Builders of gantries and transfer lines want a horizontal axis that they can bolt down and plug in. They need a rack and pinion linear module that carries a tool between two stations 2,150 mm apart, all day, in a dry hall behind the line's fence.

The flat frame is drilled for M8 screws from below: two rows 204 mm apart, each of 13 holes at 200 mm, with two 8 mm dowels 2,450 mm apart on the centreline. The tool's plate is 260 mm long. It takes eight M8 screws in two rows of four, 80 mm apart along the travel and 198 mm across, with an 8 mm dowel in the middle of each row.

The cabinet holds a three-phase 220 V servo drive for a 750 W motor and three 24 V inputs, for both end limits and a home position. A broken limit wire must stop the axis. If the control fails, the module itself must stop its carriage at either end. The motor must be changeable, and every grease point reachable, with the tool in place.

The maker is a machining and assembly shop building 300 a year. It can pay for simple tooling once, but cannot harden or grind anything longer than half a metre.

| Target | Limit |
|---|---|
| Usable stroke | 2,150 mm |
| Load on the carriage | 100 kg |
| Speed, loaded | at least 0.75 m/s |
| Acceleration, loaded | at least 5 m/s² |
| Repeatability | ±0.1 mm |
| Length, width, height | 3,000 × 320 × 400 mm |
| Mass (shop hoist) | 120 kg |
| Cost to make, bought parts included | 2,500 euros |

---

**What the brief asks of the drive**

I allow 20 kg for carriage and drive, so 120 kg moves. At 5 m/s² that takes 600 N. The other heavy case is a runaway: 120 kg at full speed into the end of the module.

**Where the drive can stand**

1. *The rack lies inside the base, between the rails, and the motor stands upright on the carriage.* A rack on the outer wall puts the pinion's axis 183.5 mm from the centreline. With half a 90 mm gearbox outside that and the carriage on the other side, the module is 370 mm wide, against 320 allowed. Laying the drive across fails too: from pinion to motor top it measures 328.5 mm. Upright, the module is 354.5 mm high.

2. *The drive sits beside the load along the travel, not under it.* The carriage is 430 mm long: 290 for the tool, the rest for the drive. This spends length, which the brief has to spare, and the motor lifts off after four screws with the tool in place. The length adds up to 2,170 travel + 430 carriage + 30 bumpers + 20 end plates = 2,650 mm.

**A straight track without long grinding**

3. *The base is an aluminium extrusion.* A steel plate only 10 mm thick weighs 56 kg, and two strips that lift the rails 32 mm above the rack's seat add 30; rails, rack and moving parts bring that to about 133 kg, over the hoist's limit. Milling the channel from solid aluminium starts with 192 kg of stock, which the cost aim rules out. One die gives floor, ledges, walls, switch slots and screw ports together, and 300 a year carry it. Seats and holes are then machined.

4. *Rails and rack are bought finished*, since we cannot harden or grind such lengths. The size 25 rails stand 198 mm apart, under the tool's screw rows. The rack is a single 2,500 mm length, so no joint disturbs the mesh.

5. *Three guide blocks run on each rail.* The middle pair halves the carriage plate's span between blocks from 335 to 167.5 mm. Their grease ports are then out of reach, so two copper lines bring them to a block under the carriage's front edge.

**Thrust and speed from 750 W**

6. *A 2.39 N·m, 3,000 rpm servo drives a 10:1 planetary gearbox and a 25-tooth pinion.* The rack's pitch is 6.667 mm, so a pinion turn moves 166.7 mm. Speed is 300 rpm × 166.7 mm = 833 mm/s. Rated thrust, at 90% efficiency, is 2.39 × 10 × 0.9 / 0.02653 m = 810 N, and 2,430 N at peak. Twenty teeth give only 667 mm/s; 35 give only 579 N.

7. *The pinion has a spindle and bearing of its own.* The mesh lies 88.5 mm below the collar of the gearbox's shaft. A pinion hung there on the 20 mm output shaft bends it with 2,430 N × 88.5 mm = 215 N·m, or 274 MPa, reversing every turn. Instead a double-row 3206 bearing sits just above the teeth. A backlash-free jaw coupling takes up the offset between gearbox and spindle.

**Backlash that a fitter can set**

8. *The whole drive hangs on a sliding plate.* Each 0.1 mm of centre distance changes the backlash by about 0.08 mm, so a fixed position would leave repeatability to the tolerances of base, rack and carriage. Two M5 jack screws move the plate 0.8 mm a turn, and four clamp screws hold it. It backs off 5.3 mm. The teeth overlap by 4 mm, so the drive comes clear of the rack and, once the pinion's grease nipple is unscrewed, lifts out.

**Stopping when the control does not**

9. *Limits and bumpers share a 10 mm overrun at each end.* A limit opens 2 mm past the stroke, 8 mm before the bumpers. The limits conduct until they are shaded, so a broken wire reads as a stop.

10. *Strikers under the carriage meet the polyurethane bumpers.* Without them the plate's edge would catch only the top 6 mm of a 20 mm bumper. Striker and plate together cover its whole face. Each bumper can be squeezed 8 mm before its screw head is touched.

**Making**

- Base: 6063-T6, extruded, sawn, milled, anodised.
- Carriage and end plates: 6061-T6, milled, anodised. Adjusting plate: C45, milled, zinc plated.
- Strikers and grease block: sawn from one size of 20 mm square 6061-T6 bar. Adjuster bar: sawn from C45 flat.
- Switch nuts: S235 flat, sawn, with milled necks.
- Bearing housing and pinion guard: 6061-T6, turned. Spindle and end washer: C45, turned.
- Pinion: 31CrMoV9, turned, hobbed, nitrided, then ground in its bore.
- Bumpers moulded, flag laser cut, grease lines bent from copper tube.
- Bought: rails, guide blocks, rack, motor, gearbox, bearing, clamp hub and spider, photo switches, plugs, grease fittings, keys and screws.

**Assembly**

1. Screw the rails against their shoulders and cap the holes.
2. Clamp the rack to its shoulder and screw it down from the middle outward.
3. Run on the blocks and connect the grease lines and block.
4. Fit pins and strikers to the carriage, push the pins against the near rail's blocks, and screw it down; then screw the grease block up to it.
5. On the bench, build the spindle with bearing and pinion, then housing, guard, coupling, gearbox and motor onto the adjusting plate.
6. Lower the drive clear of the rack, push it into mesh, and fit the pinion's grease nipple.
7. Fit the adjuster bar, set the backlash, and tighten clamps and lock nuts.
8. Fit bumpers and end plates, then switches, leads and flag.
9. On the host machine, before the first run, slide the far limit to its working place, grease, and run slowly onto both limits.

**Check against the brief**

- Stroke: met, 2,150 mm.
- Load: 100 kg is the load used throughout; stiffness under it is to be tested. Life in all-day use isn't shown: that of guides, bearing and gears must be worked out from the cycle and the tool's centre of gravity, to be asked of the buyer.
- Speed: met, 833 mm/s against 750.
- Acceleration: met; 810 N / 120 kg = 6.75 m/s² before the rotor's share, and the peak is 2,430 N.
- Repeatability: to be tested. The mesh has 0.08 mm of backlash, and the gearbox adds its own. ±0.1 mm leaves 0.12 mm for that and for growth with heat, so the gearbox's backlash must be laid down before release.
- Size: met, 2,650 × 290 × 354.5 mm against 3,000 × 320 × 400, measured over the switches but without the cable chain, which must fit into what is left.
- Mass: met by estimate, 94 to 100 kg against 120; to be weighed. Four M8 threads in the floor take eye bolts for the hoist.
- Cost: not costed; every part must still be priced against the 2,500 euros. The extrusion, the bought track and the shared bar serve it.
- Frame and tool patterns (26 M8 at 200 × 204 mm, eight at 80 × 198 mm, four 8 mm dowels), three 24 V signals, stop on a broken limit wire: met.
- Plugging in: motor and switches end in plugs, but a cable chain for the moving motor isn't in the model yet and must be added.
- Motor change and greasing with the tool on: met. All nipples face the carriage's ends; the carriage must stand away from the end plates, and the pinion's nipple, 15 mm above the floor, needs a slim nozzle.
- Stopping a runaway: not met by a 10 mm end plate, which has no margin, and still to be tested. I estimate up to 12.7 kN if nothing brakes. A motor that still pushes at its peak adds 2 × 2,430 N, as the bumpers' force rises from nothing, which makes 17.6 kN. At the bumper holes that gives 8,800 N × 68 mm / 1,683 mm³ = 356 MPa, and the plate yields at about 240. Before release the end plates must be made stronger and the pull on their screws worked out, and a full-speed crash onto each end, with the motor still pushing, must prove them. The model still has the 10 mm end plates. Plate, screws and bumpers must be checked after such a crash.

Other weak spots:

- A limit alone does not stop a full-speed carriage before the bumpers. The moving 120 kg carry 42 J; at 2,430 N that takes 17 mm, and there are 8. The host must slow down inside the stroke. This stays open until the buyer says whether it can; if not, the overrun must grow.
- The far limit ships beside the home switch and is useless until it is slid to its place. The power plug still needs a tag that warns of this.
- There is no brake, and the gears can be driven backward, so the module as built is for horizontal use only.

design.py (build123d, millimetres) builds the pieces and their assembly, and ends with product, the parts list, where each made piece names the folder of its shop programs. Its other words: bodies: what moves as one, the first standing still; joins: how the copies of a body hold; joints: a tree, each at 0 in the pose drawn; after: joints that move first; holds_by: the pair that keeps a setting, or hand, or load; stops: copies that meet at the end of a range; couples: gears, screws, belts and cables; order: each copy with the way it comes from, and how far; show: about six seconds of the product at work; stands: false if it is held, hung or bolted down; mounted: what a wall, door or bench holds; comes_out: pulls right out; slack: loose by nature, but captive; along: threaded on before the wire is fixed; carries: the load of its use; yearly: how many are made in a year; spec: the ratings, loads, sizes and flows of such a product; drives: what moves each axis; tools: tool points with their payload; unit: two parts of one bought reducer or screw; harnesses: wires and cables with their ends, holds and runs, cut to length. Part 1 of 3:

FILE: design.py
"""Rack and pinion linear module: 270 wide, 2150 stroke, 166.67 a pinion turn, 750 W servo.

x runs along the base toward the motor end, y toward the rack, z up from the mounting face.
"""
import math

from build123d import *


# Screws, by thread size; those without a lock washer or lock nut are set with medium thread locker
PITCH = {3: 0.5, 4: 0.7, 5: 0.8, 6: 1, 8: 1.25}
CLEAR = {3: 3.4, 4: 4.5, 5: 5.5, 6: 6.6}
CBORE = {3: 6.5, 4: 8, 5: 10, 6: 11}
CAP_HEAD = {3: (5.5, 2.5), 4: (7, 3), 5: (8.5, 4), 6: (10, 5)}  # ISO 4762: head, key
LOW_HEAD = {6: (10, 4, 4)}  # DIN 7984: head, key, height of the head
CSK_HEAD = {4: (8.96, 2.5), 5: (11.2, 3)}  # ISO 10642: head, key
SET_KEY = {3: (1.5, 2), 5: (2.5, 3), 6: (3, 3.5)}  # ISO 4026: key, depth of its socket
CSK_SINK = 0.2  # heads lie this far under the face
EDGE = 0.5  # broken edges and lead-ins
REAM_STOCK, REAM_RUN_OUT = 0.2, 2  # a blind reamed hole is drilled this much smaller and deeper
PIN_D, PIN_SEAT_D = 6, 5.97  # ISO 2338 m6 dowels, and their press seats in aluminium
SAFETY_WASHER_BORE, SAFETY_WASHER_D, SAFETY_WASHER_T = 6.4, 10, 0.7  # serrated, for M6
FLAG_WASHER_BORE, FLAG_WASHER_D, FLAG_WASHER_T = 3.2, 7, 0.5  # ISO 7089
LOCK_WASHER_BORE, LOCK_WASHER_D, LOCK_WASHER_T, LOCK_WASHER_SLIT = 6.1, 9.9, 1.6, 0.5  # DIN 7980

# Base profile
BASE_L, BASE_W, BASE_H = 2630, 270, 100
SIDE_Y = BASE_W / 2
WALL_T, WALL_SLOPE, WALL_R, WALL_ROOT_R = 10, 6.5, 7, 2
WALL_Y = SIDE_Y - WALL_T
PAD_IN_Y, PAD_OUT_Y, PAD_H = 39.5, 128, 1
FOOT_H, FOOT_CHAMFER = 11, 2
BAND_Z, BAND_H, BAND_DEPTH = 51, 17, 1
TSLOT_Z, TSLOT_MOUTH, TSLOT_LIP, TSLOT_W, TSLOT_DEPTH, TSLOT_R = 27.5, 5, 2, 8.5, 7.5, 0.8
FLOOR_Z = 24
LEDGE_Y, LEDGE_Z, RAIL_SEAT_Z = 87, 60, 57
RACK_SEAT_Y, RACK_SEAT_Z, SHOULDER_Y, SHOULDER_Z, SHOULDER_R = 59, 25, 82, 32, 3
UPPER_PORT, LOWER_PORT = (128, 90.5), (121.5, 17.5)  # y, z of the M5 screw ports
PORTS = [(side * y, z) for y, z in (UPPER_PORT, LOWER_PORT) for side in (-1, 1)]
PORT_D, PORT_SLIT = 4.2, 3
PORT_TAP = 24  # long, since the slit weakens the thread
SKIN, SLAB, CELL_R = 6, 14, 2  # plain and tapped walls round the cells
FLOOR_CELLS = [(7, 29), (45, 67)]  # from y to y
SIDE_CELL_Y, PORT_BOSS_R = 81, 6.5
BASE_DOWEL_X, DOWEL_D = 1225, 8
MOUNT_Y, MOUNT_PITCH, MOUNT_N = 102, 200, 13  # M8 from below, for the frame
LIFT_X, LIFT_Y, LIFT_TAP = 1270, 37, 15  # M8 from above, for four DIN 580 eye bolts

END_T, END_H, END_R, END_CHAMFER = 10, 105, 5, 3
END_CBORE_DEPTH = 5.5
NOTCH_DEPTH, NOTCH_H, NOTCH_R, NOTCH_MOUTH_R = 9, 10.5, 3, 1
BUMPER_Y, BUMPER_Z, BUMPER_D, BUMPER_L, BUMPER_R = 60, 93, 20, 15, 1
BUMPER_FLOOR = 3  # under the screw's head, which stays clear up to 8 of squeeze

# Profile rail guides, size 25 with square blocks (ISO 12090-1)
RAIL_Y, RAIL_L, RAIL_W, RAIL_H, RAIL_WAIST = 99, 2620, 23, 22, 15
RAIL_FOOT_H, WAIST_FROM, WAIST_TO, TRACK_W, TRACK_R = 6, 10, 14, 3, 4
RAIL_PITCH, RAIL_HOLES, RAIL_HOLE_D, RAIL_CBORE_DEPTH, CAP_T = 60, 44, 7, 9, 2.5
BLOCK_L, BLOCK_W, BLOCK_H, BLOCK_GAP, BLOCK_PLAY = 58, 48, 40, 5.5, 0.03
BLOCK_HOLES, BLOCK_TAP, BLOCK_PITCH = 35, 8, 167.5
RETURN_L, WIPER_L, SEAL_SCREW_PITCH, SEAL_SCREW_Z, SEAL_TAP = 10.5, 2.5, 36, 19, 9
RETURN_INSET, RETURN_CHAMFER, RETURN_PLAY = 1, 3, 0.5
BLOCK_END = BLOCK_L / 2 + RETURN_L + WIPER_L

# Flush grease nipples (DIN 3405 funnel, M6 x 0.75), which stay behind the carriage's ends, and plugs for the spare ports
NIPPLE_Z, NIPPLE_SHANK, NIPPLE_PITCH, NIPPLE_BORE = 30, 8, 0.75, 2
NIPPLE_AF, NIPPLE_HEX_T, FUNNEL_D, FUNNEL_ANGLE = 8, 3, 6, 120
PORT_PLUG_L = 6

# Grease lines with compression fittings, from a block under the carriage's front to the middle guide blocks
ELBOW_W, ELBOW_H, ELBOW_BORE, UNION_NECK_L, UNION_NUT_L = 9, 12, 3, 2, 8
ELBOW_KNEE = ELBOW_H - ELBOW_W / 2
GREASE_BLOCK_DX, GREASE_BLOCK_W, GREASE_SCREW_PITCH = -180, 66, 22
LINE_D, LINE_WALL, LINE_R, LINE_Y = 4, 1, 12, 25

# Helical rack and pinion, module 2, left-hand pinion
MODULE, PRESSURE, TEETH, BACKLASH = 2, 20, 25, 0.08
TOOTH_PITCH, DEDENDUM = 20 / 3, 1.25 * MODULE
ROOT_FILLET_R, ROOT_FILLET_W = 0.45 * MODULE, 0.35 * MODULE
HELIX = math.degrees(math.acos(math.pi * MODULE / TOOTH_PITCH))
FEED = TEETH * TOOTH_PITCH
PITCH_R = FEED / (2 * math.pi)
TWIST = -math.degrees(math.tan(math.radians(HELIX)) / PITCH_R)  # degrees a millimetre of height
RACK_L, RACK_W, RACK_H, RACK_CHAMFER, RACK_ROOT_R = 2500, 24, 24, 1, 0.4
RACK_HOLES, RACK_HOLE_D, RACK_HOLE_BACK, RACK_CBORE_DEPTH, RACK_TAP = 20, 7, 8, 7, 15
RACK_PITCH, RACK_GAPS = RACK_L / RACK_HOLES, round(RACK_L / TOOTH_PITCH) + 1
RACK_BACK = RACK_W - MODULE  # from the pitch line
PITCH_Y = SHOULDER_Y - RACK_BACK

# Carriage
CAR_L, CAR_W, CAR_T, CAR_R = 430, 283, 25, 5
BELLY_W, REBATE_H = 247, 5.5
CAR_X, CAR_Z = BASE_L / 2 - BUMPER_L - CAR_L / 2, RAIL_SEAT_Z + BLOCK_H
TRAVEL, STROKE = 2 * CAR_X, 2150
LOAD_L, LOAD_PITCH = 290, 80
LOAD_DOWEL_DEPTH = 12
LOAD_DX = (LOAD_L - CAR_L) / 2
RECESS_L, RECESS_DEPTH = 120, 2
DRIVE_DX = LOAD_L + RECESS_L / 2 - CAR_L / 2
BLOCK_GRIP = 13  # under the heads of the block screws
OPENING_W, OPENING_RUN = 82, 5  # for the bearing housing
DATUM_PITCH, DATUM_PIN_L, DATUM_DEPTH = 40, 16, 10  # two pins beside each block of the master rail
DRIVE_X, DRIVE_Y = CAR_X + DRIVE_DX, PITCH_Y - PITCH_R

# Strikers and grease block: lengths of one square bar, screwed under the carriage with M6
SQUARE, SQUARE_GRIP, SQUARE_TAP = 20, 8, 14
STRIKER_W, STRIKER_SEAT_W, STRIKER_SEAT_DEPTH, STRIKER_RELIEF_W = 24, 25, 4, 7
LINE_X = -BLOCK_END - ELBOW_KNEE
LINE_ACROSS = RAIL_Y - ELBOW_W / 2 - UNION_NECK_L - LINE_Y
LINE_ALONG = LINE_X - (GREASE_BLOCK_DX + SQUARE / 2 + NIPPLE_HEX_T + UNION_NECK_L)

# Mesh adjustment
PLATE_L, PLATE_W, PLATE_T, PLATE_R = 180, RECESS_L - 0.2, 10, 5
PLATE_Z = CAR_Z + CAR_T - RECESS_DEPTH
SLOT_PITCH_X, SLOT_PITCH_Y, SLOT_RUN = 85, 150, 10
BACK_OFF = (SLOT_RUN + CLEAR[6] - 6) / 2
BAR_Y, BAR_L, BAR_W, BAR_H, BAR_CHAMFER = -70.5, 85, 12, 10, 0.3
BAR_SCREW_PITCH, BAR_CBORE_D, JACK_PITCH = 73, 9.5, 46
SLOT_CBORE_DEPTH, CLAMP_SCREW_L, BAR_CBORE_DEPTH = 5, 20, 5.5
JACK_L, LOCK_NUT_AF, LOCK_NUT_T = 25, 8, 2.5

# Planetary gearbox, a bought unit: square 90 output, servo 80 input
RATIO, EFFICIENCY = 10, 0.9  # the efficiency is that of gearbox, mesh and guides together
GEAR_Z = PLATE_Z + PLATE_T
GEAR_FLANGE, GEAR_FLANGE_T, GEAR_CORNER, GEAR_CIRCLE = 90, 10, 8, 100
GEAR_BODY_D, GEAR_BODY_L, ADAPTER_L = 80, 72, 30.5
GEAR_H = GEAR_FLANGE_T + GEAR_BODY_L + ADAPTER_L
GEAR_SPIGOT_D, SPIGOT_H, SPIGOT_RECESS, SPIGOT_PLAY, ADAPTER_TAP = 80, 3, 3.5, 0.03, 15
OUT_D, OUT_L, OUT_COLLAR_D, OUT_COLLAR_L, OUT_TAP = 20, 40, 30, 4, 18
KEY_W, KEY_L, KEY_CHAMFER, KEY_SEAT, KEYWAY_DEPTH = 6, 28, 0.4, 3.5, 2.8  # DIN 6885 A
CARRIER_D, CARRIER_FROM, CARRIER_TO, SUN_D, SUN_L = 64, 36, 68, 8, 17
SLEEVE_D, SLEEVE_DEPTH, SLEEVE_RING_D, SLEEVE_RING_L = 35, 41, 43, 14
RUN_PLAY, RUN_GAP = 0.05, 1  # where a shaft is guided, and where it runs free

# Backlash-free jaw coupling 24: it takes up the offset and run-out between gearbox and spindle
JAW_D, JAW_HUB_L, JAW_GAP, CLAWS, CLAW_L, CLAW_BORE = 55, 20, 18, 4, 16, 35
CLAW_ANGLE = 360 / (4 * CLAWS)
SPIDER_T, SPIDER_HOLE, SPIDER_NUB_D, SPIDER_TIGHT = 14, 27, 4, 0.5  # its teeth are so many degrees wider than their gaps
JAW_SLIT, JAW_SCREW_X, JAW_SCREW_Y = 2, -19, 7
JAW_Z = GEAR_Z - OUT_COLLAR_L - JAW_HUB_L

# Pinion, pressed and keyed on a spindle in a double-row angular contact bearing 3206
PINION_Z, PINION_FACE, PINION_L, PINION_BORE, PINION_TIGHT = RACK_SEAT_Z + 1, 25, 30, 22, 0.03
HUB_SHOULDER_D, HUB_R, TOOTH_CHAMFER = 38, 0.8, 1
KEYWAY_TO, KEYWAY_R, PINION_KEY_L, KEY_BACK = PINION_BORE / 2 + KEYWAY_DEPTH, 0.5, 18, 2
UNDERCUT_DEPTH, UNDERCUT_L, LEAD_ANGLE = 0.3, 2.5, 15  # DIN 509 E 0.8 x 0.3
BEARING_D, BEARING_OD, BEARING_W, BEARING_RING_D, BEARING_TIGHT = 30, 62, 23.8, 41, 0.01
BEARING_Z = PINION_Z + PINION_L
BEARING_NIP = 0.2  # the outer ring stands out of its seat, so that the guard clamps it
WASHER_D, WASHER_T, WASHER_RECESS_D = 29, 6, 30
SPINDLE_Z = PINION_Z + WASHER_T + RUN_GAP
NOSE_D, NOSE_TOP = PINION_BORE + PINION_TIGHT, BEARING_Z + EDGE - SPINDLE_Z
SEAT_D, SEAT_TOP = BEARING_D + BEARING_TIGHT, BEARING_Z + BEARING_W - SPINDLE_Z
HEAD_T, HEAD_TOP = 6.5, JAW_Z - JAW_GAP - SPINDLE_Z
NOSE_TAP = 12
HOUSING_D, HOUSING_BORE, HOUSING_SPIGOT_D = 78, 57, 60
HOUSING_L, HOUSING_SEAT_L = PLATE_Z - BEARING_Z - BEARING_NIP, BEARING_W - BEARING_NIP
HOUSING_CIRCLE, HOUSING_TAP = 70, 12
GUARD_L, GUARD_BORE, GUARD_LIP_D, GUARD_LIP_T, GUARD_BRIDGE, GUARD_WINDOW_Y = 29, 60, 58, 3, 5, 22.5
GUARD_CIRCLE, GUARD_GRIP, GUARD_TAP = 69, 23, 9
GUARD_FLAT_X, GUARD_PORT_DOWN = 38, 17  # seat of the grease nipple, level with the middle of the teeth

# Servo motor, frame 80
MOTOR_NM, MOTOR_PEAK_NM, MOTOR_RPM = 2.39, 7.17, 3000
MOTOR_Z = GEAR_Z + GEAR_H
MOTOR_W, MOTOR_L, MOTOR_FLANGE_T, MOTOR_FLANGE_R, MOTOR_CIRCLE = 80, 112, 8, 3, 90
MOTOR_SPIGOT_D, MOTOR_SHAFT_D, MOTOR_SHAFT_L, MOTOR_KEY_L = 70, 19, 35, 25
ROTOR_D, ROTOR_FROM, ROTOR_TO = 44, 18, 70
FLUTE, FLUTE_R, RIB_R = 14, 7, 4
STATOR_TOP, BRACKET_TOP, COVER_TOP, CROWN_D, SEAM = 82.5, 86, 109, 52, 0.5
TIE_AT, TIE_POCKET, TIE_POCKET_H, TIE_HEAD_D, TIE_HEAD_H = (35.5, 21.5), 8.5, 6, 7, 4
COVER_SCREW_AT, COVER_SCREW_D = (35.5, -21.5), 5.5
COVER_SCREW_H, COVER_SCREW_R = 2.5, 1.5
OUTLET_W, OUTLET_R, LUG_Z, LUG_PITCH, LUG_W, LUG_T = 24, 1.5, 58, 31, 9, 6
HOOD = [(0, MOTOR_L), (-42, MOTOR_L), (-52, 100), (-45.5, BRACKET_TOP + SEAM), (0, BRACKET_TOP + SEAM)]  # x, z on the motor
POWER_BOX = [(-40, 80), (-46, 80), (-55, 72), (-55, 60), (-52, 56), (-52, 48), (-40, 48)]
ENCODER_OUT, ENCODER_DIP = (-50, 93), 25  # x, z on the motor; degrees below level
POWER_OUT, POWER_ELBOW_H = (-52, 42.5), 6
GLAND_D, GLAND_L = 10, 4
POWER_MOUTH, ENCODER_MOUTH = (Location((x, 0, z), (0, -90 - dip, 0)) for (x, z), dip in ((POWER_OUT, 0), (ENCODER_OUT, ENCODER_DIP)))

# The motor's leads, with their strain-relief sleeves and plugs
POWER_LEAD_D, ENCODER_LEAD_D = 6.4, 5
RELIEF_L, RELIEF_WALL, RELIEF_BEAD_R = 17, 0.5, 0.4
RELIEF_ROOT_L, LEAD_DEPTH = 4, 8  # inside the gland
PLUG_DX, ENCODER_PLUG_UP, PLUG_L, PLUG_H, BOOT_L, BOOT_D = -94, 82, 24, 10, 8, 8
PLUG_PIN_PITCH, PLUG_WALL, PLUG_SILO, PLUG_SILO_BORE = 4.2, 0.8, 3.8, 2.4  # Mini-Fit
LATCH_W = 5
LATCH = [(0, 0), (3, 0), (3, 2), (9, 3), (9, 4.5), (-7, 3.5), (-9, 1), (-6, 1), (-6, 2), (0, 2)]  # x, z from its root

FLAG_DX, FLAG_Z, FLAG_HOLES = -76, 107, 20
FLAG_TAP, FLAG_SET = 9, 2  # slots let the blade down further into the forks
FLAG_T, FLAG_W, FLAG_DROP, FLAG_HEAD_W, FLAG_HEAD_H, FLAG_R = 1.5, 20, 67, 30, 12, 1
FLAG_X = CAR_X + FLAG_DX
OVERTRAVEL, LIMIT_MARGIN = (TRAVEL - STROKE) / 2, 2  # past each end of the stroke: to the bumpers, and until the limit opens
LIMIT_DX, HOME_DX, PARKED_DX = FLAG_W / 2 - OVERTRAVEL + LIMIT_MARGIN, -29, -69
# Motor-end limit, home, and far limit; the last is shipped beside the others, and slid to FAR_LIMIT_X before the first run
SWITCH_XS = [FLAG_X + LIMIT_DX, FLAG_X + HOME_DX, FLAG_X + PARKED_DX]
FAR_LIMIT_X = FLAG_X - TRAVEL - LIMIT_DX
SWITCH_T, SWITCH_W, SWITCH_UP, SWITCH_DOWN, SWITCH_GAP, SWITCH_GAP_DEPTH = 6.5, 13.5, 16, 11.5, 5, 9
EAR_L, EAR_H, EAR_T, SWITCH_HOLES = 26, 6, 3, 19
SOCKET_W, SOCKET_T, SOCKET_DEPTH, SOCKET_PITCH, SOCKET_PIN, SOCKET_PIN_L = 7.5, 3.5, 3, 1.5, 0.5, 4

# Each switch sits on the neck of a T-nut, which fills the slot's mouth and is locked by a set screw of its own
NUT_W, NUT_T, NUT_NECK_W, NUT_PROUD, NUT_END = 8, 6, 4.7, 0.2, 4
NUT_LOCK_DX, NUT_LOCK_L, PLUG_CLIP_DX = 16.5, 6, 88
SWITCH_NUT_HOLES = [-SWITCH_HOLES / 2, SWITCH_HOLES / 2, NUT_LOCK_DX]
LIMIT_NUT_HOLES = [*SWITCH_NUT_HOLES, PLUG_CLIP_DX]
SWITCH_Y = SIDE_Y + NUT_PROUD

# The loom of home and motor-end limit lies in the rebate of the foot; the far limit has a lead of its own.
# Each rises to an M8 plug (IEC 61076-2-104) on its limit's T-nut; one wire a pin
LOOM_D, LOOM_Z, CLIP_L, CLIP_WALL, CLIP_DX = 3, FOOT_H / 2, 8, 0.7, 22
CLIP_FOOT_L, CLIP_FOOT_W, CLIP_FOOT_T = 25, 10, 1.2
PLUG_CLIP_T, PLUG_CLIP_DROP = 1, 10
LOOM_PLUG_D, LOOM_PLUG_L, LOOM_PLUG_DX, LOOM_BOOT_D, LOOM_BOOT_L = 11, 37, 70, 5, 7
M8_NOSE_L, M8_CUP_D, M8_PIN_D, M8_PIN_L, M8_PIN_CIRCLE = 7, 6, 0.6, 6, 3.6
CLIPS = [(x + CLIP_DX, PAD_OUT_Y + CLIP_FOOT_T + LOOM_D / 2, LOOM_Z) for x in SWITCH_XS[:2]]
LOOM_PLUG_AT, LIMIT_PLUG_AT = ((x, SWITCH_Y + PLUG_CLIP_T + LOOM_PLUG_D / 2, TSLOT_Z - PLUG_CLIP_DROP)
                               for x in (SWITCH_XS[0] + LOOM_PLUG_DX, SWITCH_XS[2] - LOOM_PLUG_DX))

UP = (Align.CENTER, Align.CENTER, Align.MIN)
DOWN = (Align.CENTER, Align.CENTER, Align.MAX)


def row(pitch, count, middle=0):
    """Evenly spaced places about a middle."""
    return [middle + (i - (count - 1) / 2) * pitch for i in range(count)]


def bolt_circle(diameter, start=45, count=4):
    """Evenly spaced places on a circle."""
    angles = [math.radians(start + 360 * i / count) for i in range(count)]
    return [(diameter / 2 * math.cos(a), diameter / 2 * math.sin(a)) for a in angles]


def tap_drill(d, depth):
    """Radius and depth of the core hole under a blind thread."""
    return (d - PITCH[d]) / 2, depth + 3 * PITCH[d]


def pilot(d, depth):
    """Radius and depth of the drilled hole under a blind reamed one."""
    return (d - REAM_STOCK) / 2, depth + REAM_RUN_OUT


def lead(rise):
    """Length of a lead-in cone."""
    return rise / math.tan(math.radians(LEAD_ANGLE))


def rack_end(way, z):
    """x of a rack's end at height z: it runs along the middle of a gap."""
    return way * RACK_L / 2 + z * math.tan(math.radians(HELIX))


def corners(sketch, *points):
    """The sketch's corners at these points."""
    return [sketch.vertices().sort_by_distance((*p, 0))[0] for p in points]


RAIL_YS = row(2 * RAIL_Y, 2)
RAIL_SCREWS = [(x, y) for y in RAIL_YS for x in row(RAIL_PITCH, RAIL_HOLES)]
RACK_SCREWS = [(x, SHOULDER_Y - RACK_HOLE_BACK) for x in row(RACK_PITCH, RACK_HOLES)]
LIFT_HOLES = [(x, y) for x in row(2 * LIFT_X, 2) for y in row(2 * LIFT_Y, 2)]
MOUNT_HOLES = [(x, y) for y in row(2 * MOUNT_Y, 2) for x in row(MOUNT_PITCH, MOUNT_N)]
BUMPERS = [(y, BUMPER_Z) for y in row(2 * BUMPER_Y, 2)]
# From the drive's axis
GUARD_SCREWS = bolt_circle(GUARD_CIRCLE, 30, 3)
HOUSING_SCREWS = bolt_circle(HOUSING_CIRCLE, 0, 6)
SLOTS = [(x, y) for y in row(SLOT_PITCH_Y, 2) for x in row(SLOT_PITCH_X, 2)]
# On the carriage, from its middle
BLOCKS = [(x, y) for x in row(BLOCK_PITCH, 3) for y in RAIL_YS]
BLOCK_SCREWS = [(x, y) for bx, by in BLOCKS for x in row(BLOCK_HOLES, 2, bx) for y in row(BLOCK_HOLES, 2, by)]
LOAD_HOLES = [(x, y) for y in RAIL_YS for x in row(LOAD_PITCH, 4, LOAD_DX)]
LOAD_DOWELS = [(LOAD_DX, y) for y in RAIL_YS]
DATUM_PINS = [(x, (BLOCK_W + PIN_D) / 2 - RAIL_Y) for mid in row(BLOCK_PITCH, 3) for x in row(DATUM_PITCH, 2, mid)]
OPENING_AT = (DRIVE_DX, DRIVE_Y - OPENING_RUN / 2)
CLAMP_SCREWS = [(DRIVE_DX + x, DRIVE_Y + y) for x, y in SLOTS]
BAR_SCREWS = [(x, BAR_Y) for x in row(BAR_SCREW_PITCH, 2, DRIVE_DX)]
STRIKERS = [(x, y) for x in row(CAR_L - SQUARE, 2) for y, _ in BUMPERS]
GREASE_SCREWS = [(GREASE_BLOCK_DX, y) for y in row(GREASE_SCREW_PITCH, 2)]


# ---------------------------------------------------------------- base and track

def base_section():
    """The extruded section, y across and z up."""
    rail_shoulder = RAIL_Y + RAIL_W / 2
    with BuildSketch() as section:
        Polygon(
            (0, PAD_H), (PAD_IN_Y, PAD_H), (PAD_IN_Y, 0), (PAD_OUT_Y, 0), (PAD_OUT_Y, FOOT_H),
            (SIDE_Y - FOOT_CHAMFER, FOOT_H), (SIDE_Y, FOOT_H + FOOT_CHAMFER),
            (SIDE_Y, BAND_Z - BAND_H / 2), (SIDE_Y - BAND_DEPTH, BAND_Z - BAND_H / 2 + BAND_DEPTH),
            (SIDE_Y - BAND_DEPTH, BAND_Z + BAND_H / 2 - BAND_DEPTH), (SIDE_Y, BAND_Z + BAND_H / 2),
            (SIDE_Y, BASE_H - WALL_SLOPE), (SIDE_Y - WALL_SLOPE, BASE_H), (WALL_Y, BASE_H), (WALL_Y, LEDGE_Z),
            (rail_shoulder, LEDGE_Z), (rail_shoulder, RAIL_SEAT_Z), (LEDGE_Y, RAIL_SEAT_Z), (LEDGE_Y, SHOULDER_Z),
            (SHOULDER_Y, SHOULDER_Z), (SHOULDER_Y, RACK_SEAT_Z), (RACK_SEAT_Y, RACK_SEAT_Z),
            (RACK_SEAT_Y, FLOOR_Z), (0, FLOOR_Z), align=None)
        fillet(corners(section, (SIDE_Y, BASE_H - WALL_SLOPE)), WALL_R)
        fillet(corners(section, (WALL_Y, LEDGE_Z)), WALL_ROOT_R)
        fillet(corners(section, (LEDGE_Y, SHOULDER_Z)), SHOULDER_R)
        chamfer(corners(section, (SHOULDER_Y, SHOULDER_Z)), 2 * EDGE)
        # T-slot for the switches
        with Locations((SIDE_Y - (TSLOT_LIP + TSLOT_DEPTH) / 2, TSLOT_Z)):
            RectangleRounded(TSLOT_DEPTH - TSLOT_LIP, TSLOT_W, TSLOT_R, mode=Mode.SUBTRACT)
        with Locations((SIDE_Y, TSLOT_Z)):
            Rectangle(TSLOT_DEPTH, TSLOT_MOUTH, mode=Mode.SUBTRACT)
        # Cells in the floor and under the rail
        for y0, y1 in FLOOR_CELLS:
            with Locations(((y0 + y1) / 2, (PAD_H + FLOOR_Z) / 2)):
                RectangleRounded(y1 - y0, FLOOR_Z - PAD_H - 2 * SKIN, CELL_R, mode=Mode.SUBTRACT)
        with BuildSketch(mode=Mode.SUBTRACT) as cell:
            boss_y, slot_y = LOWER_PORT[0] - PORT_BOSS_R, SIDE_Y - TSLOT_DEPTH - SKIN
            inner_y, knee_z, roof_z = LEDGE_Y + SKIN, RACK_SEAT_Z - SKIN, RAIL_SEAT_Z - SLAB
            Polygon(
                (SIDE_CELL_Y, SLAB), (boss_y, SLAB), (boss_y, knee_z + 1), (slot_y, knee_z + 1 + slot_y - boss_y),
                (slot_y, roof_z - SKIN - 1), (slot_y + SKIN, roof_z - 1), (slot_y + SKIN, LEDGE_Z - SKIN),
                (boss_y, LEDGE_Z - SKIN), (rail_shoulder - SKIN / 2, roof_z), (inner_y, roof_z),
                (inner_y, knee_z + SKIN), (LEDGE_Y, knee_z), (SIDE_CELL_Y, knee_z), align=None)
            fillet(cell.vertices(), CELL_R)
        # Screw ports, each open by a slit
        for port, angle in ((UPPER_PORT, 180), (LOWER_PORT, 135)):
            with Locations(Location(port, angle)):
                Circle(PORT_D / 2, mode=Mode.SUBTRACT)
                Rectangle(WALL_T, PORT_SLIT, align=(Align.MIN, Align.CENTER), mode=Mode.SUBTRACT)
        mirror(about=Plane.YZ)
    return section.sketch


def make_base():
    section = Plane.YZ * base_section()
    with BuildPart() as base:
        extrude(section, BASE_L / 2, both=True)
        # M6 for rails and rack, M8 for the machine's frame
        with Locations(*[(x, y, RAIL_SEAT_Z) for x, y in RAIL_SCREWS]):
            Cylinder(6 / 2, SLAB, align=DOWN, mode=Mode.SUBTRACT)
        with Locations(*[(x, y, RACK_SEAT_Z) for x, y in RACK_SCREWS]):
            Cylinder(6 / 2, RACK_TAP, align=DOWN, mode=Mode.SUBTRACT)
            Cylinder(*tap_drill(6, RACK_TAP), align=DOWN, mode=Mode.SUBTRACT)
        with Locations(*MOUNT_HOLES):
            Cylinder(8 / 2, SLAB, align=UP, mode=Mode.SUBTRACT)
        # Reamed dowel holes through the middle web
        with GridLocations(2 * BASE_DOWEL_X, 0, 2, 1):
            Cylinder(DOWEL_D / 2, FLOOR_Z, align=UP, mode=Mode.SUBTRACT)
        # M8 for eye bolts, in the webs of the floor
        with Locations(*[(x, y, FLOOR_Z) for x, y in LIFT_HOLES]):
            Cylinder(8 / 2, LIFT_TAP, align=DOWN, mode=Mode.SUBTRACT)
            Cylinder(*tap_drill(8, LIFT_TAP), align=DOWN, mode=Mode.SUBTRACT)
        # M5 in both ends of the ports
        with Locations(*[(x, y, z) for x in row(BASE_L - PORT_TAP, 2) for y, z in PORTS]):
            Cylinder(5 / 2, PORT_TAP, rotation=(0, 90, 0), mode=Mode.SUBTRACT)
    return base.part


def make_end_plate():
    """Lies on its inner face; its y is the height above the mounting face."""
    with BuildPart() as plate:
        with BuildSketch() as outline:
            with Locations((0, PAD_H + END_H / 2)):
                Rectangle(BASE_W, END_H)
            fillet(outline.vertices().group_by(Axis.Y)[-1], END_R)
            chamfer(outline.vertices().group_by(Axis.Y)[0], END_CHAMFER)
            # The notches let nuts into the T-slots
            with Locations((-SIDE_Y, TSLOT_Z), (SIDE_Y, TSLOT_Z)):
                RectangleRounded(2 * NOTCH_DEPTH, NOTCH_H, NOTCH_R, mode=Mode.SUBTRACT)
            fillet(corners(outline, *[(y, z) for y in row(BASE_W, 2) for z in row(NOTCH_H, 2, TSLOT_Z)]), NOTCH_MOUTH_R)
        extrude(amount=END_T)
        with Locations(*[(y, z, END_T) for y, z in PORTS]):
            CounterBoreHole(CLEAR[5] / 2, CBORE[5] / 2, END_CBORE_DEPTH)
        with Locations(*BUMPERS):
            Hole(4 / 2)
    return plate.part


def make_bumper():
    with BuildPart() as bumper:
        Cylinder(BUMPER_D / 2, BUMPER_L, align=UP)
        fillet(bumper.edges().sort_by(Axis.Z)[-1], BUMPER_R)
        with Locations((0, 0, BUMPER_L)):
            CounterBoreHole(CLEAR[4] / 2, CBORE[4] / 2, BUMPER_L - BUMPER_FLOOR)
    return bumper.part


def make_rack():
    """Bought finished, in one length. The origin is the middle of the pitch line; the teeth point to -y."""
    flank = math.tan(math.radians(PRESSURE)) / math.cos(math.radians(HELIX))
    at_root, at_mouth = TOOTH_PITCH / 4 - DEDENDUM * flank, TOOTH_PITCH / 4 + DEDENDUM * flank
    top, hole_y = RACK_H / 2, RACK_BACK - RACK_HOLE_BACK
    with BuildSketch() as gap:
        Polygon((-at_mouth, -DEDENDUM), (at_mouth, -DEDENDUM), (at_root, DEDENDUM), (-at_root, DEDENDUM), align=None)
        fillet(gap.vertices().group_by(Axis.Y)[-1], RACK_ROOT_R)
    with BuildPart() as rack:
        with BuildSketch(Plane.XZ.offset(-RACK_BACK)):
            Polygon(*[(rack_end(way, z), z) for way, z in ((-1, -top), (1, -top), (1, top), (-1, top))], align=None)
        extrude(amount=RACK_W)
        chamfer(rack.edges().filter_by(Axis.X).group_by(Axis.Y)[-1], RACK_CHAMFER)
        with Locations((0, hole_y, top)):
            with GridLocations(RACK_PITCH, 0, RACK_HOLES, 1):
                CounterBoreHole(RACK_HOLE_D / 2, CBORE[6] / 2, RACK_CBORE_DEPTH)
        slant = Vector(0, 0, 1).rotate(Axis.Y, HELIX)
        with BuildSketch(Plane(slant * -RACK_H, x_dir=(1, 0, 0), z_dir=(0, 0, 1))):
            with GridLocations(TOOTH_PITCH, 0, RACK_GAPS, 1):
                add(gap.sketch)
        extrude(amount=2 * RACK_H, dir=slant, clean=False, mode=Mode.SUBTRACT)
    return rack.part


def rail_section(play=0):
    """Size 25 rail: a foot chamfered to clear the seat's corner, a waist, and a head with four ball tracks."""
    side, waist, neck, top = RAIL_W / 2 + play, RAIL_WAIST / 2 + play, WAIST_TO - play, RAIL_H + play
    with BuildSketch() as section:
        with BuildLine():
            Polyline((0, 0), (side - EDGE, 0), (side, EDGE), (side, RAIL_FOOT_H + play), (waist, WAIST_FROM + play),
                     (waist, neck - EDGE), (side - TRACK_W, neck))
            RadiusArc((side - TRACK_W, neck), (side, neck + TRACK_W), TRACK_R)
            Line((side, neck + TRACK_W), (side, top - TRACK_W))
            RadiusArc((side, top - TRACK_W), (side - TRACK_W, top), TRACK_R)
            Polyline((side - TRACK_W, top), (0, top), (0, 0))
        make_face()
        mirror(about=Plane.YZ)
    return Plane.YZ * section.sketch


def make_rail():
    section = rail_section()
    with BuildPart() as rail:
        extrude(section, RAIL_L / 2, both=True)
        with Locations(*[(x, 0, RAIL_H) for x in row(RAIL_PITCH, RAIL_HOLES)]):
            CounterBoreHole(RAIL_HOLE_D / 2, CBORE[6] / 2, RAIL_CBORE_DEPTH)
    return rail.part


def make_rail_cap():
    with BuildPart() as cap:
        Cylinder(CBORE[6] / 2, CAP_T, align=DOWN)
        chamfer(cap.edges().sort_by(Axis.Z)[0], EDGE)
    return cap.part


def make_guide_block():
    """The origin is on the rail's foot, under the block's middle."""
    track = rail_section(BLOCK_PLAY)
    with BuildPart() as block:
        with Locations((0, 0, BLOCK_GAP)):
            Box(BLOCK_L, BLOCK_W, BLOCK_H - BLOCK_GAP, align=UP)
        chamfer(block.edges().filter_by(Axis.X), 2 * EDGE)
        extrude(track, BLOCK_L, both=True, mode=Mode.SUBTRACT)
        with Locations((0, 0, BLOCK_H)):
            Box(BLOCK_L, RAIL_W, EDGE, align=DOWN, mode=Mode.SUBTRACT)
            with GridLocations(BLOCK_HOLES, BLOCK_HOLES, 2, 2):
                Hole(6 / 2, BLOCK_TAP)
        with Locations((0, 0, SEAL_SCREW_Z)):
            with GridLocations(BLOCK_L - SEAL_TAP, SEAL_SCREW_PITCH, 2, 2):
                Cylinder(3 / 2, SEAL_TAP, rotation=(0, 90, 0), mode=Mode.SUBTRACT)
    return block.part


def block_end(length, play, port):
    """A slice round the rail at a block's end, with the grease port."""
    track = rail_section(play)
    with BuildPart() as end:
        with Locations((0, 0, BLOCK_GAP)):
            Box(length, BLOCK_W - RETURN_INSET, BLOCK_H - BLOCK_GAP - RETURN_INSET, align=UP)
        chamfer(end.edges().filter_by(Axis.X).group_by(Axis.Z)[-1], RETURN_CHAMFER)
        extrude(track, length, both=True, mode=Mode.SUBTRACT)
        with Locations((0, 0, NIPPLE_Z)):
            Cylinder(port / 2, length, rotation=(0, 90, 0), mode=Mode.SUBTRACT)
        with Locations(*[(0, y, SEAL_SCREW_Z) for y in row(SEAL_SCREW_PITCH, 2)]):
            Cylinder(CLEAR[3] / 2, length, rotation=(0, 90, 0), mode=Mode.SUBTRACT)
    return end.part


def make_return_cap():
    return block_end(RETURN_L, RETURN_PLAY, 6)


def make_wiper():
    return block_end(WIPER_L, BLOCK_PLAY, CLEAR[6])


def make_grease_nipple():
    with BuildPart() as nipple:
        with BuildSketch():
            RegularPolygon(NIPPLE_AF / 2, 6, major_radius=False)
        extrude(amount=NIPPLE_HEX_T)
        Cylinder(6 / 2, NIPPLE_SHANK, align=DOWN)
        with Locations((0, 0, NIPPLE_HEX_T)):
            CounterSinkHole(NIPPLE_BORE / 2, FUNNEL_D / 2, counter_sink_angle=FUNNEL_ANGLE)
    return nipple.part


def union_nut():
    """Neck and nut of a compression fitting, along z; the nut crimps an olive onto the line."""
    with BuildPart() as nut:
        Cylinder(6 / 2, UNION_NECK_L, align=UP)
        with BuildSketch(Plane.XY.offset(UNION_NECK_L)):
            RegularPolygon(NIPPLE_AF / 2, 6, major_radius=False)
            Circle(LINE_D / 2, mode=Mode.SUBTRACT)
        extrude(amount=UNION_NUT_L)
    return nut.part


def make_line_union():
    nut = union_nut()
    with BuildPart() as union:
        with BuildSketch():
            RegularPolygon(NIPPLE_AF / 2, 6, major_radius=False)
        extrude(amount=NIPPLE_HEX_T)
        Cylinder(6 / 2, NIPPLE_SHANK, align=DOWN)
        with Locations((0, 0, NIPPLE_HEX_T)):
            add(nut)
        Hole(NIPPLE_BORE / 2)
    return union.part


def make_line_elbow():
    nut = union_nut()
    with BuildPart() as elbow:
        Box(ELBOW_W, ELBOW_W, ELBOW_H, align=UP)
        chamfer(elbow.edges().filter_by(Axis.Z), 2 * EDGE)
        Cylinder(6 / 2, NIPPLE_SHANK, align=DOWN)
        with Locations((0, 0, ELBOW_KNEE + NIPPLE_BORE)):
            Cylinder(ELBOW_BORE / 2, ELBOW_H + NIPPLE_SHANK, align=DOWN, mode=Mode.SUBTRACT)
        with Locations(Location((0, ELBOW_W / 2, ELBOW_KNEE), (-90, 0, 0))):
            add(nut)
        with Locations(Location((0, 0, ELBOW_KNEE), (-90, 0, 0))):
            Cylinder(NIPPLE_BORE / 2, 2 * ELBOW_W, align=UP, mode=Mode.SUBTRACT)
    return elbow.part


def make_grease_line():
    """The origin is where its legs would meet; they run toward +y and -x."""
    with BuildPart() as line:
        with BuildLine():
            FilletPolyline((0, LINE_ACROSS), (0, 0), (-LINE_ALONG, 0), radius=LINE_R)
        with BuildSketch(Plane.XZ.offset(-LINE_ACROSS)):
            Circle(LINE_D / 2)
            Circle(LINE_D / 2 - LINE_WALL, mode=Mode.SUBTRACT)
        sweep()
    return line.part


def make_grease_block():
    """Hangs from its seat; each passage takes a nipple in front and a union behind (M6 x 0.75)."""
    with BuildPart() as block:
        Box(SQUARE, GREASE_BLOCK_W, SQUARE, align=DOWN)
        with Locations(*[Location((0, y, -SQUARE), (180, 0, 0)) for _, y in GREASE_SCREWS]):
            CounterBoreHole(CLEAR[6] / 2, CBORE[6] / 2, SQUARE - SQUARE_GRIP)
        with Locations(*[(0, y, NIPPLE_Z - BLOCK_H) for y in row(2 * LINE_Y, 2)]):
            Cylinder(6 / 2, SQUARE, rotation=(0, 90, 0), mode=Mode.SUBTRACT)
    return block.part


def make_port_plug():
    return make_set_screw(6, PORT_PLUG_L)


# ---------------------------------------------------------------- carriage

def make_carriage():
    """The origin is the middle of the face that lies on the blocks."""
    with BuildPart() as carriage:
        with BuildSketch():
            RectangleRounded(CAR_L, CAR_W, CAR_R)
        extrude(amount=CAR_T)
        # Rebates over the walls of the base
        with GridLocations(0, (CAR_W + BELLY_W) / 2, 1, 2):
            Box(CAR_L, (CAR_W - BELLY_W) / 2, REBATE_H, align=UP, mode=Mode.SUBTRACT)
        # The recess guides the adjusting plate
        with Locations((DRIVE_DX, 0, CAR_T)):
            Box(RECESS_L, CAR_W, RECESS_DEPTH, align=DOWN, mode=Mode.SUBTRACT)
        with BuildSketch():
            with Locations(OPENING_AT):
                SlotCenterToCenter(OPENING_RUN, OPENING_W, rotation=90)
        extrude(amount=CAR_T, mode=Mode.SUBTRACT)
        with Locations(*[(x, y, CAR_T) for x, y in BLOCK_SCREWS]):
            CounterBoreHole(CLEAR[6] / 2, CBORE[6] / 2, CAR_T - BLOCK_GRIP)
        # M8 and reamed dowel holes for the load
        with Locations(*LOAD_HOLES):
            Hole(8 / 2)
        with Locations(*[(x, y, CAR_T) for x, y in LOAD_DOWELS]):
            Hole(DOWEL_D / 2, LOAD_DOWEL_DEPTH)
            Hole(*pilot(DOWEL_D, LOAD_DOWEL_DEPTH))
        # Reamed for the pins that square it to the master rail
        with Locations(*DATUM_PINS):
            Cylinder(PIN_SEAT_D / 2, DATUM_DEPTH, align=UP, mode=Mode.SUBTRACT)
            Cylinder(*pilot(PIN_D, DATUM_DEPTH), align=UP, mode=Mode.SUBTRACT)
        # M6 for the adjusting plate, M5 for the adjuster bar
        with Locations(*CLAMP_SCREWS):
            Hole(6 / 2)
        with Locations(*BAR_SCREWS):
            Hole(5 / 2)
        # Seats of the strikers, with the corners of their shoulders relieved; M6 for them and the grease block
        with BuildSketch():
            with Locations(*STRIKERS):
                Rectangle(SQUARE, STRIKER_SEAT_W)
            with GridLocations(CAR_L - 2 * SQUARE + STRIKER_RELIEF_W, 2 * BUMPER_Y, 2, 2):
                SlotCenterToCenter(STRIKER_SEAT_W, STRIKER_RELIEF_W, rotation=90)
        extrude(amount=STRIKER_SEAT_DEPTH, mode=Mode.SUBTRACT)
        with Locations(*[(x, y, STRIKER_SEAT_DEPTH) for x, y in STRIKERS], *GREASE_SCREWS):
            Cylinder(6 / 2, SQUARE_TAP, align=UP, mode=Mode.SUBTRACT)
            Cylinder(*tap_drill(6, SQUARE_TAP), align=UP, mode=Mode.SUBTRACT)
        # M3 for the flag, on either side
        with Locations((FLAG_DX, 0, FLAG_Z - CAR_Z)):
            with Locations(*[Location((x, side * CAR_W / 2, 0), (side * 90, 0, 0)) for x in row(FLAG_HOLES, 2) for side in (-1, 1)]):
                Cylinder(3 / 2, FLAG_TAP, align=UP, mode=Mode.SUBTRACT)
                Cylinder(*tap_drill(3, FLAG_TAP), align=UP, mode=Mode.SUBTRACT)
    return carriage.part


def make_striker():
    """Hangs from its seat, flush with the carriage's end, and meets the whole face of a bumper."""
    with BuildPart() as striker:
        Box(SQUARE, STRIKER_W, SQUARE, align=DOWN)
        with Locations(Location((0, 0, -SQUARE), (180, 0, 0))):
            CounterBoreHole(CLEAR[6] / 2, CBORE[6] / 2, SQUARE - SQUARE_GRIP)
    return striker.part


def make_adjusting_plate():
    with BuildPart() as plate:
        with BuildSketch():
            RectangleRounded(PLATE_W, PLATE_L, PLATE_R)
            with GridLocations(SLOT_PITCH_X, SLOT_PITCH_Y, 2, 2):
                SlotCenterToCenter(SLOT_RUN, CLEAR[6], rotation=90, mode=Mode.SUBTRACT)
        extrude(amount=PLATE_T)
        with BuildSketch(Plane.XY.offset(PLATE_T)):
            with GridLocations(SLOT_PITCH_X, SLOT_PITCH_Y, 2, 2):
                SlotCenterToCenter(SLOT_RUN, CBORE[6], rotation=90)
        extrude(amount=-SLOT_CBORE_DEPTH, mode=Mode.SUBTRACT)
        # Planetary square 90 mount, in line with the seat of the housing's spigot
        with Locations((0, 0, PLATE_T)):
            CounterBoreHole(HOUSING_SPIGOT_D / 2, GEAR_SPIGOT_D / 2, SPIGOT_RECESS)
        rims = plate.edges(Select.LAST).filter_by(GeomType.CIRCLE).sort_by(Axis.Z)
        chamfer([rims[0], rims[-1]], EDGE)
        with Locations(*bolt_circle(GEAR_CIRCLE)):
            Hole(6 / 2)
        with Locations(*[(x, y, PLATE_T - SPIGOT_RECESS) for x, y in HOUSING_SCREWS]):
            CounterSinkHole(CLEAR[4] / 2, CSK_HEAD[4][0] / 2 + CSK_SINK, counter_sink_angle=90)
    return plate.part


def make_adjuster_bar():
    with BuildPart() as bar:
        Box(BAR_L, BAR_W, BAR_H, align=UP)
        chamfer(bar.edges().group_by(Axis.Z)[-1], BAR_CHAMFER)
        with Locations(*[(x, 0, BAR_H) for x in row(BAR_SCREW_PITCH, 2)]):
            CounterBoreHole(CLEAR[5] / 2, BAR_CBORE_D / 2, BAR_CBORE_DEPTH)
        # M5 for the jack screws
        with Locations(*[(x, 0, BAR_H / 2) for x in row(JACK_PITCH, 2)]):
            Cylinder(5 / 2, BAR_W, rotation=(90, 0, 0), mode=Mode.SUBTRACT)
    return bar.part


def make_flag():
    """Lies flat, with the origin between its screws and the blade toward -y."""
    with BuildPart() as flag:
        with BuildSketch() as outline:
            Rectangle(FLAG_HEAD_W, FLAG_HEAD_H)
            Rectangle(FLAG_W, FLAG_DROP, align=(Align.CENTER, Align.MAX))
            fillet(outline.vertices(), FLAG_R)
            with Locations(*[(x, FLAG_SET / 2) for x in row(FLAG_HOLES, 2)]):
                SlotCenterToCenter(FLAG_SET, CLEAR[3], rotation=90, mode=Mode.SUBTRACT)
        extrude(amount=FLAG_T)
    return flag.part


def make_photo_switch():
    """Lies on its back, with the origin between its screws and the fork toward +y."""
    window_y = SOCKET_DEPTH - SWITCH_DOWN
    with BuildPart() as switch:
        with Locations((0, (SWITCH_UP - SWITCH_DOWN) / 2)):
            Box(SWITCH_T, SWITCH_UP + SWITCH_DOWN, SWITCH_W, align=UP)
        with BuildSketch():
            SlotOverall(EAR_L, EAR_H)
            with GridLocations(SWITCH_HOLES, 0, 2, 1):
                Circle(CLEAR[3] / 2, mode=Mode.SUBTRACT)
        extrude(amount=EAR_T)
        with Locations((0, SWITCH_UP, SWITCH_W / 2)):
            Box(SWITCH_T, 2 * SWITCH_GAP_DEPTH, SWITCH_GAP, mode=Mode.SUBTRACT)
        # Socket with a latch window and four pins
        with Locations((0, window_y, SWITCH_W / 2)):
            Box(SWITCH_T, SOCKET_DEPTH, SOCKET_W, mode=Mode.SUBTRACT)
            Box(SOCKET_T, SOCKET_DEPTH, SOCKET_W, align=(Align.CENTER, Align.MAX, Align.CENTER), mode=Mode.SUBTRACT)
        with Locations(*[(0, window_y, z) for z in row(SOCKET_PITCH, 4, SWITCH_W / 2)]):
            Box(SOCKET_PIN, SOCKET_PIN_L, SOCKET_PIN)
    return switch.part


def slot_nut(holes):
    """A T-nut along x, hanging from the face of its neck, with M3 at these places."""
    with BuildPart() as nut:
        with BuildSketch(Plane.YZ.offset(holes[0] - NUT_END)) as section:
            with Locations((0, -NUT_T)):
                Rectangle(NUT_W, NUT_T - TSLOT_LIP - NUT_PROUD, align=(Align.CENTER, Align.MIN))
            chamfer(section.vertices().group_by(Axis.Y)[-1], EDGE)
            Rectangle(NUT_NECK_W, NUT_T, align=(Align.CENTER, Align.MAX))
        extrude(amount=holes[-1] - holes[0] + 2 * NUT_END)
        with Locations(*[(x, 0) for x in holes]):
            Hole(3 / 2)
    return nut.part


def make_switch_nut():
    return slot_nut(SWITCH_NUT_HOLES)


def make_limit_nut():
    return slot_nut(LIMIT_NUT_HOLES)


def make_loom_clip():
    """A self-adhesive C-clip round the x axis, with its foot toward -y."""
    with BuildPart() as holder:
        with BuildSketch(Plane.YZ):
            Circle(LOOM_D / 2 + CLIP_WALL)
            Circle(LOOM_D / 2, mode=Mode.SUBTRACT)
            Rectangle(LOOM_D, 0.7 * LOOM_D, align=(Align.MIN, Align.CENTER), mode=Mode.SUBTRACT)
        extrude(amount=CLIP_L / 2, both=True)
        with Locations((0, -(LOOM_D + CLIP_FOOT_T) / 2)):
            Box(CLIP_FOOT_L, CLIP_FOOT_T, CLIP_FOOT_W)
    return holder.part

def make_plug_clip():
    """A P-clip, drawn shut. It lies on its tab, with the origin under its screw and the loop toward -y."""
    loop_r = LOOM_PLUG_D / 2 + PLUG_CLIP_T
    with BuildPart() as holder:
        with BuildSketch(Plane.YZ):
            with Locations((-PLUG_CLIP_DROP, 0)):
                Rectangle(PLUG_CLIP_DROP + CLIP_L / 2, 2 * PLUG_CLIP_T, align=Align.MIN)
            with Locations((-PLUG_CLIP_DROP, loop_r)):
                Circle(loop_r)
                Circle(LOOM_PLUG_D / 2, mode=Mode.SUBTRACT)
        extrude(amount=CLIP_L / 2, both=True)
        Hole(CLEAR[3] / 2)
    return holder.part


def m8_plug(pins):
    """Along x; the wires enter at the origin."""
    r, nose = LOOM_PLUG_D / 2, LOOM_PLUG_L - M8_NOSE_L
    with BuildPart() as body:
        with BuildSketch():
            Polygon((0, 0), (0, LOOM_BOOT_D / 2), (LOOM_BOOT_L, r), (nose, r), (nose, 8 / 2), (LOOM_PLUG_L, 8 / 2),
                    (LOOM_PLUG_L, M8_CUP_D / 2), (nose, M8_CUP_D / 2), (nose, 0), align=None)
        revolve(axis=Axis.X)
        with BuildSketch(Plane.YZ.offset(nose)):
            with Locations(*pins):
                Circle(M8_PIN_D / 2)
        extrude(amount=M8_PIN_L)
    return body.part


def make_loom_plug():
    return m8_plug([*bolt_circle(M8_PIN_CIRCLE, 90, 7), (0, 0)])


def make_limit_plug():
    return m8_plug(bolt_circle(M8_PIN_CIRCLE))


# ---------------------------------------------------------------- drive

def pinion_section():
    """Involute teeth across the axis, the first on +x."""
    pressure = math.atan(math.tan(math.radians(PRESSURE)) / math.cos(math.radians(HELIX)))
    base_r, root_r, tip_r = PITCH_R * math.cos(pressure), PITCH_R - DEDENDUM, PITCH_R + MODULE
    form_r, step = root_r + ROOT_FILLET_R, 2 * math.pi / TEETH

    def half(r):
        roll = math.acos(base_r / r)
        return (TOOTH_PITCH / 2 - BACKLASH) / (2 * PITCH_R) + math.tan(pressure) - pressure - math.tan(roll) + roll

    def polar(r, angle):
        return r * math.cos(angle), r * math.sin(angle)

    radii = [form_r + (tip_r - form_r) * i / 6 for i in range(7)]
    foot = half(form_r) + ROOT_FILLET_W / root_r
    with BuildSketch() as section:
        with BuildLine():
            for mid in (i * step for i in range(TEETH)):
                RadiusArc(polar(root_r, mid - foot), polar(form_r, mid - half(form_r)), ROOT_FILLET_R)
                Spline([polar(r, mid - half(r)) for r in radii])
                RadiusArc(polar(tip_r, mid - half(tip_r)), polar(tip_r, mid + half(tip_r)), -tip_r)
                Spline([polar(r, mid + half(r)) for r in reversed(radii)])
                RadiusArc(polar(form_r, mid + half(form_r)), polar(root_r, mid + foot), ROOT_FILLET_R)
                RadiusArc(polar(root_r, mid + foot), polar(root_r, mid + step - foot), -root_r)
        make_face()
    return section.face()


def make_pinion():
    """Stands on its toothed end; its boss clamps the bearing's inner ring."""
    teeth = Solid.extrude_linear_with_rotation(pinion_section(), (0, 0, 0), (0, 0, PINION_FACE), TWIST * PINION_FACE)
    boss_r, bore_r, recess_r = HUB_SHOULDER_D / 2, PINION_BORE / 2, WASHER_RECESS_D / 2
    with BuildPart() as pinion:
        add(teeth)
        # Chamfers on the ends of the teeth
        with BuildSketch(Plane.XZ):
            with Locations((PITCH_R + MODULE, 0), (PITCH_R + MODULE, PINION_FACE)):
                RegularPolygon(TOOTH_CHAMFER, 4)
        revolve(axis=Axis.Z, mode=Mode.SUBTRACT)
        with BuildSketch(Plane.XZ) as boss:
            Polygon((0, 0), (boss_r + 2 * HUB_R, 0), (boss_r + 2 * HUB_R, PINION_FACE), (boss_r, PINION_FACE),
                    (boss_r, PINION_L), (0, PINION_L), align=None)
            fillet(corners(boss, (boss_r, PINION_FACE)), HUB_R)
            chamfer(corners(boss, (boss_r, PINION_L)), EDGE)
        revolve(axis=Axis.Z)
        # Keyed hub 22 (DIN 6885), recessed below for the end washer
        with BuildSketch(Plane.XZ) as bore:
            Polygon(
                (0, 0), (recess_r + EDGE, 0), (recess_r, EDGE), (recess_r, WASHER_T), (bore_r, WASHER_T),
                (bore_r, PINION_L - EDGE), (bore_r + EDGE, PINION_L), (0, PINION_L), align=None)
            fillet(corners(bore, (recess_r, WASHER_T)), HUB_R)
        revolve(axis=Axis.Z, mode=Mode.SUBTRACT)
        with BuildSketch():
            RectangleRounded(KEYWAY_TO, KEY_W, KEYWAY_R, align=(Align.MIN, Align.CENTER))
        extrude(amount=PINION_L, mode=Mode.SUBTRACT)
    return pinion.part


def sectors(count, angle, first, bore=CLAW_BORE, outside=JAW_D):
    """A ring of claws or teeth of the coupling, each so many degrees wide."""
    with BuildSketch() as crown:
        with PolarLocations(0, count, first):
            Polygon((0, 0), *[bolt_circle(2 * outside, at, 1)[0] for at in row(angle, 2)], align=None)
        Circle(outside / 2, mode=Mode.INTERSECT)
        Circle(bore / 2, mode=Mode.SUBTRACT)
    return crown.sketch


def journal(d, start, shoulder):
    """Corners (radius, height) of a ground seat: lead-in, seat, and undercut at its shoulder."""
    r, neck_r, run_out, cone = d / 2, d / 2 - UNDERCUT_DEPTH, shoulder - UNDERCUT_L, lead(UNDERCUT_DEPTH)
    return [(neck_r, start), (r, start + cone), (r, run_out), (neck_r, run_out + cone), (neck_r, shoulder)]


def make_spindle():
    """Stands on its nose (keyed shaft 22); its head is the lower jaw hub 24."""
    claws, key = sectors(CLAWS, CLAW_ANGLE, 0), make_pinion_key()
    nose, seat = journal(NOSE_D, 0, NOSE_TOP), journal(SEAT_D, NOSE_TOP, SEAT_TOP)
    shoulder_r, head_z = HUB_SHOULDER_D / 2, HEAD_TOP - HEAD_T
    with BuildPart() as spindle:
        with BuildSketch(Plane.XZ) as section:
            Polygon((0, 0), *nose, *seat, (shoulder_r, SEAT_TOP), (shoulder_r, head_z), (JAW_D / 2, head_z),
                    (JAW_D / 2, HEAD_TOP), (0, HEAD_TOP), align=None)
            fillet(corners(section, nose[-1], seat[-1], (shoulder_r, head_z)), HUB_R)
            chamfer(corners(section, (JAW_D / 2, head_z)), EDGE)
        revolve(axis=Axis.Z)
        extrude(Pos(Z=HEAD_TOP) * claws, CLAW_L)
        with Locations(PINION_KEY_AT):
            add(key, mode=Mode.SUBTRACT)
        Cylinder(5 / 2, NOSE_TAP, align=UP, mode=Mode.SUBTRACT)
        Cylinder(*tap_drill(5, NOSE_TAP), align=UP, mode=Mode.SUBTRACT)
    return spindle.part


def make_spider():
    """Spider 24, about its middle plane; nubs keep it off the faces of the hubs."""
    teeth = sectors(2 * CLAWS, CLAW_ANGLE + SPIDER_TIGHT, CLAW_ANGLE, SPIDER_HOLE, JAW_D - RUN_GAP)
    with BuildPart() as spider:
        with BuildSketch():
            Circle((CLAW_BORE - RUN_GAP) / 2)
            add(teeth)
            Circle(SPIDER_HOLE / 2, mode=Mode.SUBTRACT)
        extrude(amount=SPIDER_T / 2, both=True)
        with PolarLocations((CLAW_BORE + JAW_D) / 4, CLAWS, CLAW_ANGLE):
            Cylinder(SPIDER_NUB_D / 2, JAW_GAP)
    return spider.part


def make_clamp_hub():
    """Jaw hub 24 with its claws down. A screw draws its slit shut on the gearbox's shaft, and the key backs it up."""
    gaps = sectors(CLAWS, 3 * CLAW_ANGLE, 0, OUT_D, JAW_D + RUN_GAP)
    with BuildPart() as hub:
        with Locations(Location((0, 0, -CLAW_L), (180, 0, 0))):
            Cylinder(JAW_D / 2, CLAW_L + JAW_HUB_L, align=DOWN)
            CounterBoreHole(OUT_D / 2, CLAW_BORE / 2, CLAW_L)
        extrude(gaps, -CLAW_L, mode=Mode.SUBTRACT)
        with BuildSketch():
            Rectangle(OUT_D / 2 + KEYWAY_DEPTH, KEY_W, align=(Align.MIN, Align.CENTER))
            Rectangle(JAW_D, JAW_SLIT, align=(Align.MAX, Align.CENTER))
        extrude(amount=JAW_HUB_L, mode=Mode.SUBTRACT)
        with Locations(Location((JAW_SCREW_X, JAW_SCREW_Y, JAW_HUB_L / 2), (-90, 0, 0))):
            Cylinder(CBORE[6] / 2, JAW_D, align=UP, mode=Mode.SUBTRACT)
            Cylinder(CLEAR[6] / 2, JAW_SCREW_Y, align=DOWN, mode=Mode.SUBTRACT)
            Cylinder(6 / 2, JAW_D, align=DOWN, mode=Mode.SUBTRACT)
    return hub.part
